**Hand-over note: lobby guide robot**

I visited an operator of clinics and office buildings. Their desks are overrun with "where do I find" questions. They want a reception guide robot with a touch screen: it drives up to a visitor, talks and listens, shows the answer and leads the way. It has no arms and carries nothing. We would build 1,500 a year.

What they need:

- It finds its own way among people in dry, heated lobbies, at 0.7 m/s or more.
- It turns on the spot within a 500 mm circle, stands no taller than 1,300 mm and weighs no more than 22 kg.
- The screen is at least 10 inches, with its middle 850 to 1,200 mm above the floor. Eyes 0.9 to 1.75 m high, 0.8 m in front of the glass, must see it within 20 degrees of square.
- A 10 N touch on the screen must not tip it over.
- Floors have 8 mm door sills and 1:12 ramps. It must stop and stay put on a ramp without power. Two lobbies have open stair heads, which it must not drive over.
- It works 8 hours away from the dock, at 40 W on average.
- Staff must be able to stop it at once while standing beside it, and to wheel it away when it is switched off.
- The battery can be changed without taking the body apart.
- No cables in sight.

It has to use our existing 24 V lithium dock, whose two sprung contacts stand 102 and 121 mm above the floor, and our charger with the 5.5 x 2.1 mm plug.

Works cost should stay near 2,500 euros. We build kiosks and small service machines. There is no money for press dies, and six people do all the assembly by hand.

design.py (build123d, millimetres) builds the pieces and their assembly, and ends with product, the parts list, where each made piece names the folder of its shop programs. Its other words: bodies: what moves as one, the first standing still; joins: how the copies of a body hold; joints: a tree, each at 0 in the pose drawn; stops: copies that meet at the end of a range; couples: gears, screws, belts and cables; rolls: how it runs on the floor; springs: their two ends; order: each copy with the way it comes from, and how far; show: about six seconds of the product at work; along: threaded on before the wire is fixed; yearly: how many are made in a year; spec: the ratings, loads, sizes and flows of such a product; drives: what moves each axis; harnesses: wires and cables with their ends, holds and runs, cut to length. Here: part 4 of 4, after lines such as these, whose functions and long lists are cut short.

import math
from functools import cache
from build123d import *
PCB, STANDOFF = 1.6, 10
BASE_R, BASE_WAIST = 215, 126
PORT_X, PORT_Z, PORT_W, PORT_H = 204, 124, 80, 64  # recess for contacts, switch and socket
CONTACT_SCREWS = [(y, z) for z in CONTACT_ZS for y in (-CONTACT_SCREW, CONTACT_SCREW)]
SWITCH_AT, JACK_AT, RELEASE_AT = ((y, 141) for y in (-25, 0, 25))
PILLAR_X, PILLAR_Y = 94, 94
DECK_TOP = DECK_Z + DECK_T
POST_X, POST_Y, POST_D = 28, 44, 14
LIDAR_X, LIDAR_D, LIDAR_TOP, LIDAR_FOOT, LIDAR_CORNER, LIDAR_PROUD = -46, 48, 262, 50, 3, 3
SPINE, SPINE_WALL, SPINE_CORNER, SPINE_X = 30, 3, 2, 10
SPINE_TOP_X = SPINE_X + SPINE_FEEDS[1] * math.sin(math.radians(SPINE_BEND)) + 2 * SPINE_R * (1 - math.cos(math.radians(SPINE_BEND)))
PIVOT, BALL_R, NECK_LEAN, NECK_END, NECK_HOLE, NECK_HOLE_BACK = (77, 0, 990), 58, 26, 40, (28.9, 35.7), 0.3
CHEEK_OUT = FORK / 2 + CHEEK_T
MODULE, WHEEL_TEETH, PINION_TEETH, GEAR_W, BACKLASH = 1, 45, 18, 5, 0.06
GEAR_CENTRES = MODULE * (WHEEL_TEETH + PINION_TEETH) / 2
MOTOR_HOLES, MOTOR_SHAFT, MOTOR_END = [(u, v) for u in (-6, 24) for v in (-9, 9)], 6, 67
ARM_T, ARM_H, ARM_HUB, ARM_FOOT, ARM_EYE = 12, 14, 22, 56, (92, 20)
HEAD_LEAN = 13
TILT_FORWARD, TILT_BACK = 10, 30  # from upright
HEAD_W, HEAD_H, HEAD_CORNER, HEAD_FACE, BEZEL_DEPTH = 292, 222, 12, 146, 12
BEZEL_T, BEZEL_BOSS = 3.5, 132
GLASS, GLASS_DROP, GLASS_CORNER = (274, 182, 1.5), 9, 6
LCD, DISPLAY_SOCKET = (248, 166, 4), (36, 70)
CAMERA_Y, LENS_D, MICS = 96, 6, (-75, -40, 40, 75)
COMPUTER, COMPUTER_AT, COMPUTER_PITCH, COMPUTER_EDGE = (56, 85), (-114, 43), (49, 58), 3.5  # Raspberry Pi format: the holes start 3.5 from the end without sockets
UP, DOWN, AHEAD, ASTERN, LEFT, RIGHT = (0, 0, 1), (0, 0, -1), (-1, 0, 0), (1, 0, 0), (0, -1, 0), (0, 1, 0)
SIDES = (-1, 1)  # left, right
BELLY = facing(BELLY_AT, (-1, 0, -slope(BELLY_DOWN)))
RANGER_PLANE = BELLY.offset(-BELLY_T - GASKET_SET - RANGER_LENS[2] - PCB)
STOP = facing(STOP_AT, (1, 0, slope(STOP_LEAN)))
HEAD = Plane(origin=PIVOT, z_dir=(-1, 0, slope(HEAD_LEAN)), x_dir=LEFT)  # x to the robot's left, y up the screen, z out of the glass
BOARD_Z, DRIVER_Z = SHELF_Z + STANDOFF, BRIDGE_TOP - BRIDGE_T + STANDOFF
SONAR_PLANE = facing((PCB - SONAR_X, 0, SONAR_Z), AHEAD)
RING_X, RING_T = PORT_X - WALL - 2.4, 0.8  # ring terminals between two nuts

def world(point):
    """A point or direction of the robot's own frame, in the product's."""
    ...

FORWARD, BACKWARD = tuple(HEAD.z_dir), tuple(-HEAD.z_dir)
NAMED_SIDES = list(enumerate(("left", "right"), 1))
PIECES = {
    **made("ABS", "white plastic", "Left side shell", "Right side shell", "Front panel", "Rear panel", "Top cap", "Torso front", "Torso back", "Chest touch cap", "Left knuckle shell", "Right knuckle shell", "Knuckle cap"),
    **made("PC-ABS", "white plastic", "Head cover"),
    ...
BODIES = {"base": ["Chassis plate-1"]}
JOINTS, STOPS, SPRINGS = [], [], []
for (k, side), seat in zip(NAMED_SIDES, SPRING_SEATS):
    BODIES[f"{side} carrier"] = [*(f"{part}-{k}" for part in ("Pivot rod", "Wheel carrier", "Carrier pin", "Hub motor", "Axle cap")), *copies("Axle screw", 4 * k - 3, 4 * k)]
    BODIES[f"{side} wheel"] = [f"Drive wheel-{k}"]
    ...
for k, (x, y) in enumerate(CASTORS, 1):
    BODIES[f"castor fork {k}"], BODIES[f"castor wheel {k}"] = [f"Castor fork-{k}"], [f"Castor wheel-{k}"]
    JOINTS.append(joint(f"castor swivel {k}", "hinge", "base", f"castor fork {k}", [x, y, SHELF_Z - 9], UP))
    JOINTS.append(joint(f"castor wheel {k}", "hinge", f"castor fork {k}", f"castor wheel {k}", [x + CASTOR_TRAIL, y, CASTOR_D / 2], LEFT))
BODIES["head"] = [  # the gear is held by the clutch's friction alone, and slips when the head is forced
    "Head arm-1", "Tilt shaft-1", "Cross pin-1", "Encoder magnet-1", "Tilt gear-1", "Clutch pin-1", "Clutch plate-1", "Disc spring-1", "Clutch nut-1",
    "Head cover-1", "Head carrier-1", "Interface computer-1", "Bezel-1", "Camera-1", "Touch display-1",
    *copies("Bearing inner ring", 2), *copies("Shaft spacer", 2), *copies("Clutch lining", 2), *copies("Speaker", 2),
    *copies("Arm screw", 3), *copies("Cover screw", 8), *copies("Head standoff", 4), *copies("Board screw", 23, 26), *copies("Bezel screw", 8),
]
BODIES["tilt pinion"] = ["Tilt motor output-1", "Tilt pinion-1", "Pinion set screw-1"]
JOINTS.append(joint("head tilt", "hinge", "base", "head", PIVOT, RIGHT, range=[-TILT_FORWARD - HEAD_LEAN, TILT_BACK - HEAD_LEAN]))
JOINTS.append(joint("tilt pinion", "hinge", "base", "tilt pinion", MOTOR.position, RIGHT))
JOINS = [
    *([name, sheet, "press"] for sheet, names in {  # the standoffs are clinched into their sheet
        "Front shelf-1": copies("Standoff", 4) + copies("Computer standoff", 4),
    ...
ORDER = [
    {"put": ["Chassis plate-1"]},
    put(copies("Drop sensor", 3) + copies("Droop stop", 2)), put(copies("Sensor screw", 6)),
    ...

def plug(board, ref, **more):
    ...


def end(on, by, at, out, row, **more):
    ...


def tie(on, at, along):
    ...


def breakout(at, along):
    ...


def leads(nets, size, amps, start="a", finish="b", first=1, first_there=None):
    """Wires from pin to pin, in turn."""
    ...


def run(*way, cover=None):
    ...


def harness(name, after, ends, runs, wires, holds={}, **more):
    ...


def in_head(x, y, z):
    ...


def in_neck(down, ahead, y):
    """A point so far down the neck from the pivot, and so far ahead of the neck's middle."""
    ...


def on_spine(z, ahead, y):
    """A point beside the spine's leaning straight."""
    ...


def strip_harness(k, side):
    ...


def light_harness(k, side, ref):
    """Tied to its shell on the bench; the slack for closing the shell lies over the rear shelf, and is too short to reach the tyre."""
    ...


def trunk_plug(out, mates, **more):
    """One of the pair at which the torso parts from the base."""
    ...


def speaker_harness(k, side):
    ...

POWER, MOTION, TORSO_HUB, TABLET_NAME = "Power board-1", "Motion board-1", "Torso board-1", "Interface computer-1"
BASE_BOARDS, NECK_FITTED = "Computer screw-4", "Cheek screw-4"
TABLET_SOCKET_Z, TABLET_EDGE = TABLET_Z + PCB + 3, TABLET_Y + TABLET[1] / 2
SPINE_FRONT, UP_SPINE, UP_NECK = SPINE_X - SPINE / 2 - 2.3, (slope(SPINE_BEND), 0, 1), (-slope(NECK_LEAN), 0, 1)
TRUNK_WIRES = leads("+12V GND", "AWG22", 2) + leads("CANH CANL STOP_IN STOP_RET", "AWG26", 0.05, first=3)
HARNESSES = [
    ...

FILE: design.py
    harness(
        "Lidar", "Deck screw-4",
        {"a": end("Lidar-1", "JST GH 4", (LIDAR_X, 0, DECK_TOP), DOWN, ASTERN), "b": end("Navigation computer-1", "JST PH 4", (COMPUTER_AT[0], COMPUTER_AT[1] + 25, BOARD_Z + PCB + 6), UP, ASTERN)},
        [run("a", 120, (-62, 40, 176), "pillar", 85, "b", cover="twisted")], leads("+5V GND SCAN_TX SCAN_RX", "AWG26", 0.4),
        {"pillar": tie("Deck pillar-2", (-PILLAR_X, PILLAR_Y - 6.4, 160), DOWN)},
    ),
    harness(
        "Ultrasonic sensor", BASE_BOARDS,
        {"a": plug(MOTION, "J3"), "b": end("Ultrasonic sensor-1", "JST PH 4", SONAR_PLANE.offset(-5).origin, ASTERN, RIGHT)},
        [run("a", 120, (-152, -42, 124), (-174, -22, 106), "b", cover="twisted")], leads("+5V_AUX GND PING ECHO", "AWG26", 0.02),
    ),
    harness(
        "Main switch", BASE_BOARDS,
        {"a": plug(POWER, "J2"), "b": end("Main switch-1", "spade 4.8", (PORT_X - 11, *SWITCH_AT), AHEAD, RIGHT, pitch=7)},
        [run("a", 115, (128, -45, 135), (150, -28, 148), "b")], [["FUSED", "a.1", "b.1", "AWG16 silicone red", 10], ["+24V", "a.2", "b.2", "AWG16 silicone orange", 10]],
    ),
    harness(
        "Brake release", BASE_BOARDS,
        {"a": plug(POWER, "J15", keyed="by length"), "b": end("Brake release switch-1", "spade 4.8", (PORT_X - 11, *RELEASE_AT), AHEAD, RIGHT, pitch=7)},
        [run("a", 110, (135, 40, 130), (150, 28, 148), "b")], [["PUSH_FEED", "a.1", "b.1", "AWG22 red", 0.35], ["PUSH", "a.2", "b.2", "AWG22 yellow", 0.35]],
    ),
    harness(
        "Chargers", "Socket nut-1",
        {
            "a": plug(POWER, "J3", after="@rear panel"),
            "b": end("Charging socket-1", "solder", (PORT_X - 13, *JACK_AT), AHEAD, RIGHT, pitch=4),
            **{name: end(f"Contact nut-{k}", "ring M3", (RING_X, *CONTACT_SCREWS[k - 1]), LEFT, AHEAD) for name, k in (("minus", 2), ("plus", 4))},
        },
        [run("a", 40, "y", cover="sleeve"), run("y", 55, "b"), run("y", 45, "plus"), run("y", 47, "minus")],
        [["DOCK", "a.1", "plus.1", "AWG22 red", 2.5], ["GND", "a.2", "minus.1", "AWG22 black", 2.5], ["GND", "a.3", "b.1", "AWG22 black", 2.5], ["JACK", "a.4", "b.2", "AWG22 orange", 2.5]],
        {"y": breakout((164, -12, 115), (1, 0.5, 0))},
    ),
    light_harness(1, "left", "J8"),
    light_harness(2, "right", "J14"),
    *(strip_harness(k, side) for k, side in NAMED_SIDES),
    harness(
        "Trunk", "Post nut-8", {"a": plug(POWER, "J7"), "b": trunk_plug(DOWN, "Spine.a", fitted_in_place=True)},
        [run("a", 85, "pillar", 270, (45, 56, 158), (POST_X, POST_Y, 175), (POST_X, POST_Y, 235), (POST_X, POST_Y, 294), "b", cover="braid")], TRUNK_WIRES,
        {"pillar": tie("Deck pillar-4", (PILLAR_X, PILLAR_Y - 7.3, 132), UP)},
    ),
    harness(
        "Spine", "Stay screw-12", {"a": trunk_plug(UP, "Trunk.b"), "b": plug(TORSO_HUB, "J1")},
        [run("a", 100, (-6, 22, 400), "low", 76, "high", 120, (-12, 45, 585), "b", cover="braid")], TRUNK_WIRES,
        {name: tie("Spine-1", (SPINE_FRONT, 0, z), UP) for name, z in (("low", 440), ("high", 515))},
    ),
    harness(
        "Neck", NECK_FITTED,
        {
            "a": plug(TORSO_HUB, "J2"),
            "b": end(TABLET_NAME, "JST XH 4", in_head(-34, TABLET_EDGE, TABLET_SOCKET_Z), HEAD.y_dir, HEAD.x_dir, after="Board screw-26"),
            "c": plug(TORSO_HUB, "J3"),
            "d": end("Tilt motor-1", "lead", in_neck(GEAR_CENTRES + MOTOR_END, 9, 0), -Vector(UP_NECK), RIGHT, pitch=2),
        },
        [
            run("a", 40, "y"), run("c", 55, "y"), run("y", 75, "low", 63, "middle", 60, "high", cover="braid"), run("high", 105, (108, 0, 870), "d"),
            run("high", 110, "motor", 150, in_neck(58, 18, 8), in_neck(20, 18, 9), in_neck(0, 17, 10), "arm", 110, in_head(-28, 22, 105), in_head(-34, 27, 124), "b"),
        ],
        leads("+12V GND", "AWG24 silicone", 1.2) + leads("CANH CANL", "AWG28 silicone", 0.05, first=3) + leads("TILT_A TILT_B", "AWG24", 0.8, "c", "d"),
        {
            "y": breakout((15, 42, 680), (1, -0.6, 0.3)),
            "low": tie("Spine-1", on_spine(690, 17.5, 0), UP_SPINE),
            "middle": tie("Spine-1", on_spine(745, 17.5, 0), UP_SPINE),
            "high": tie("Spine-1", (SPINE_TOP_X - 17.8, 2, 806), UP),
            "motor": tie("Tilt motor-1", in_neck(84, 13.5, 8), UP_NECK),
            "arm": tie("Head arm-1", in_head(-ARM_T / 2 - 1.6, -3, BALL_R + 4), FORWARD),
        },
    ),
    harness(
        "Encoder", NECK_FITTED, {"a": plug(TORSO_HUB, "J4"), "b": plug("Encoder board-1", "J1")},
        [run("a", 150, (0, 55, 695), "low", 122, "high", 110, (112, 22, 850), "cheek", 95, "b", cover="twisted")], leads("+5V GND ANGLE", "AWG28", 0.02),
        {"low": tie("Spine-1", on_spine(690, 3, 16.2), UP_SPINE), "high": tie("Spine-1", (SPINE_TOP_X - 10, 16.2, 798), UP), "cheek": tie("Encoder cheek-1", in_neck(104, 6, CHEEK_OUT + 1.2), UP_NECK)},
    ),
    harness(
        "Chest button", NECK_FITTED, {"a": plug(TORSO_HUB, "J6"), "b": plug("Chest board-1", "J1")},
        [run("a", 140, (-62, 45, 690), (-85, 5, 690), "b", cover="twisted")], leads("+5V GND TOUCH GLOW", "AWG26", 0.1),
    ),
    harness(
        "Depth sensor", NECK_FITTED, {"a": plug(TORSO_HUB, "J7"), "b": end("Depth sensor-1", "JST PH 5", RANGER_PLANE.from_local_coords((0, 7, -5)), -BELLY.z_dir, RIGHT)},
        [run("a", 130, (-45, 55, 580), "spine", 130, (-22, 16, 485), "b", cover="twisted")], leads("+5V GND SCL SDA DEPTH_INT", "AWG26", 0.05),
        {"spine": tie("Spine-1", (SPINE_X - 5, SPINE / 2 + 1.5, 528), DOWN)},
    ),
    harness(
        "Stop button", NECK_FITTED,
        {"a": plug(TORSO_HUB, "J5"), "b": end("Emergency stop button-1", "solder", STOP.offset(-26).origin, -STOP.z_dir, STOP.x_dir, pitch=2.8)},
        [run("a", 110, (25, 48, 622), "low", 72, "high", 130, (104, 55, 762), "b", cover="twisted")], leads("STOP_OUT STOP_IN", "AWG24", 0.85) + leads("STOP_RET GND", "AWG24", 0.01, first=5, first_there=3),
        {name: tie("Spine-1", on_spine(z, -6, 16.9), UP_SPINE) for name, z in (("low", 672), ("high", 732))},
    ),
    *(speaker_harness(k, side) for k, side in enumerate(SIDES, 1)),
    harness(
        "Camera", "Board screw-26",
        {"a": end(TABLET_NAME, "JST PH 4", in_head(12, TABLET_EDGE, TABLET_SOCKET_Z), HEAD.y_dir, HEAD.x_dir), "b": end("Camera-1", "JST PH 4", in_head(20, CAMERA_Y - 6.5, BEZEL_BOSS + 2.5), -HEAD.y_dir, HEAD.x_dir)},
        [run("a", 115, in_head(-12, 42, 130), "b", cover="twisted")], leads("+5V USB_DM USB_DP GND", "AWG28", 0.2),
    ),
    harness(
        "Display", "Board screw-26",
        {
            "a": end(TABLET_NAME, "FFC 40", in_head(DISPLAY_SOCKET[0], TABLET_EDGE, TABLET_SOCKET_Z), HEAD.y_dir, HEAD.x_dir),
            "b": end("Touch display-1", "FFC 40", in_head(DISPLAY_SOCKET[0], DISPLAY_SOCKET[1] - GLASS_DROP - 4, HEAD_FACE - GLASS[2] - LCD[2] - 2), -HEAD.y_dir, HEAD.x_dir),
        },
        [run("a", 90, in_head(DISPLAY_SOCKET[0], 32, 110), "b")], [],
        cables=[{"kind": "FFC 40-way 0.5 pitch", "from": "a", "to": "b", "amps": 0.4}],
    ),
]


product = {
    "name": "Reception guide robot with screen",
    "yearly": 1500,
    "pieces": PIECES,
    "bodies": BODIES,
    "joins": JOINS,
    "joints": JOINTS,
    "stops": STOPS,
    "springs": SPRINGS,
    "couples": [{"follows": "tilt pinion", "drive": "head tilt", "ratio": -WHEEL_TEETH / PINION_TEETH, "between": ["Tilt pinion-1", "Tilt gear-1"]}],
    "drives": [
        *({"joint": f"{side} wheel", "by": [f"Hub motor-{k}", f"Drive wheel-{k}"], "rated": 1.5, "peak": 4.5, "speed": 573, "brake": True} for k, side in NAMED_SIDES),
        {"joint": "head tilt", "by": ["Tilt motor-1", "Tilt motor output-1"], "rated": 2.5, "peak": 4, "speed": 30},  # the worm holds it, and the clutch slips just above the peak
    ],
    "rolls": {"along": world(AHEAD), "wheels": [[f"{side} wheel", f"Drive wheel-{k}"] for k, side in NAMED_SIDES] + [[f"castor wheel {k}", *BODIES[f"castor wheel {k}"]] for k in range(1, 5)]},
    "harnesses": HARNESSES,
    "order": ORDER,
    "show": [
        {"move": {"roll": 450}, "seconds": 1.5},
        {"move": {"head tilt": -TILT_FORWARD - HEAD_LEAN}, "seconds": 1},
        {"move": {"head tilt": TILT_BACK - HEAD_LEAN}, "seconds": 1.5},
        {"light": True, "seconds": 0.5},
        {"move": {"roll": 1000, "head tilt": 0}, "seconds": 1.5},
    ],
    "spec": {
        "grams": 18500,
        "size": [2 * BASE_R, 2 * BASE_R, 1130],
        "volts": 24,
        "watts": 40,
        "run_hours": 8,
        "loads": [{"on": "Touch display-1", "newtons": 10, "way": world(BACKWARD)}],
    },
}
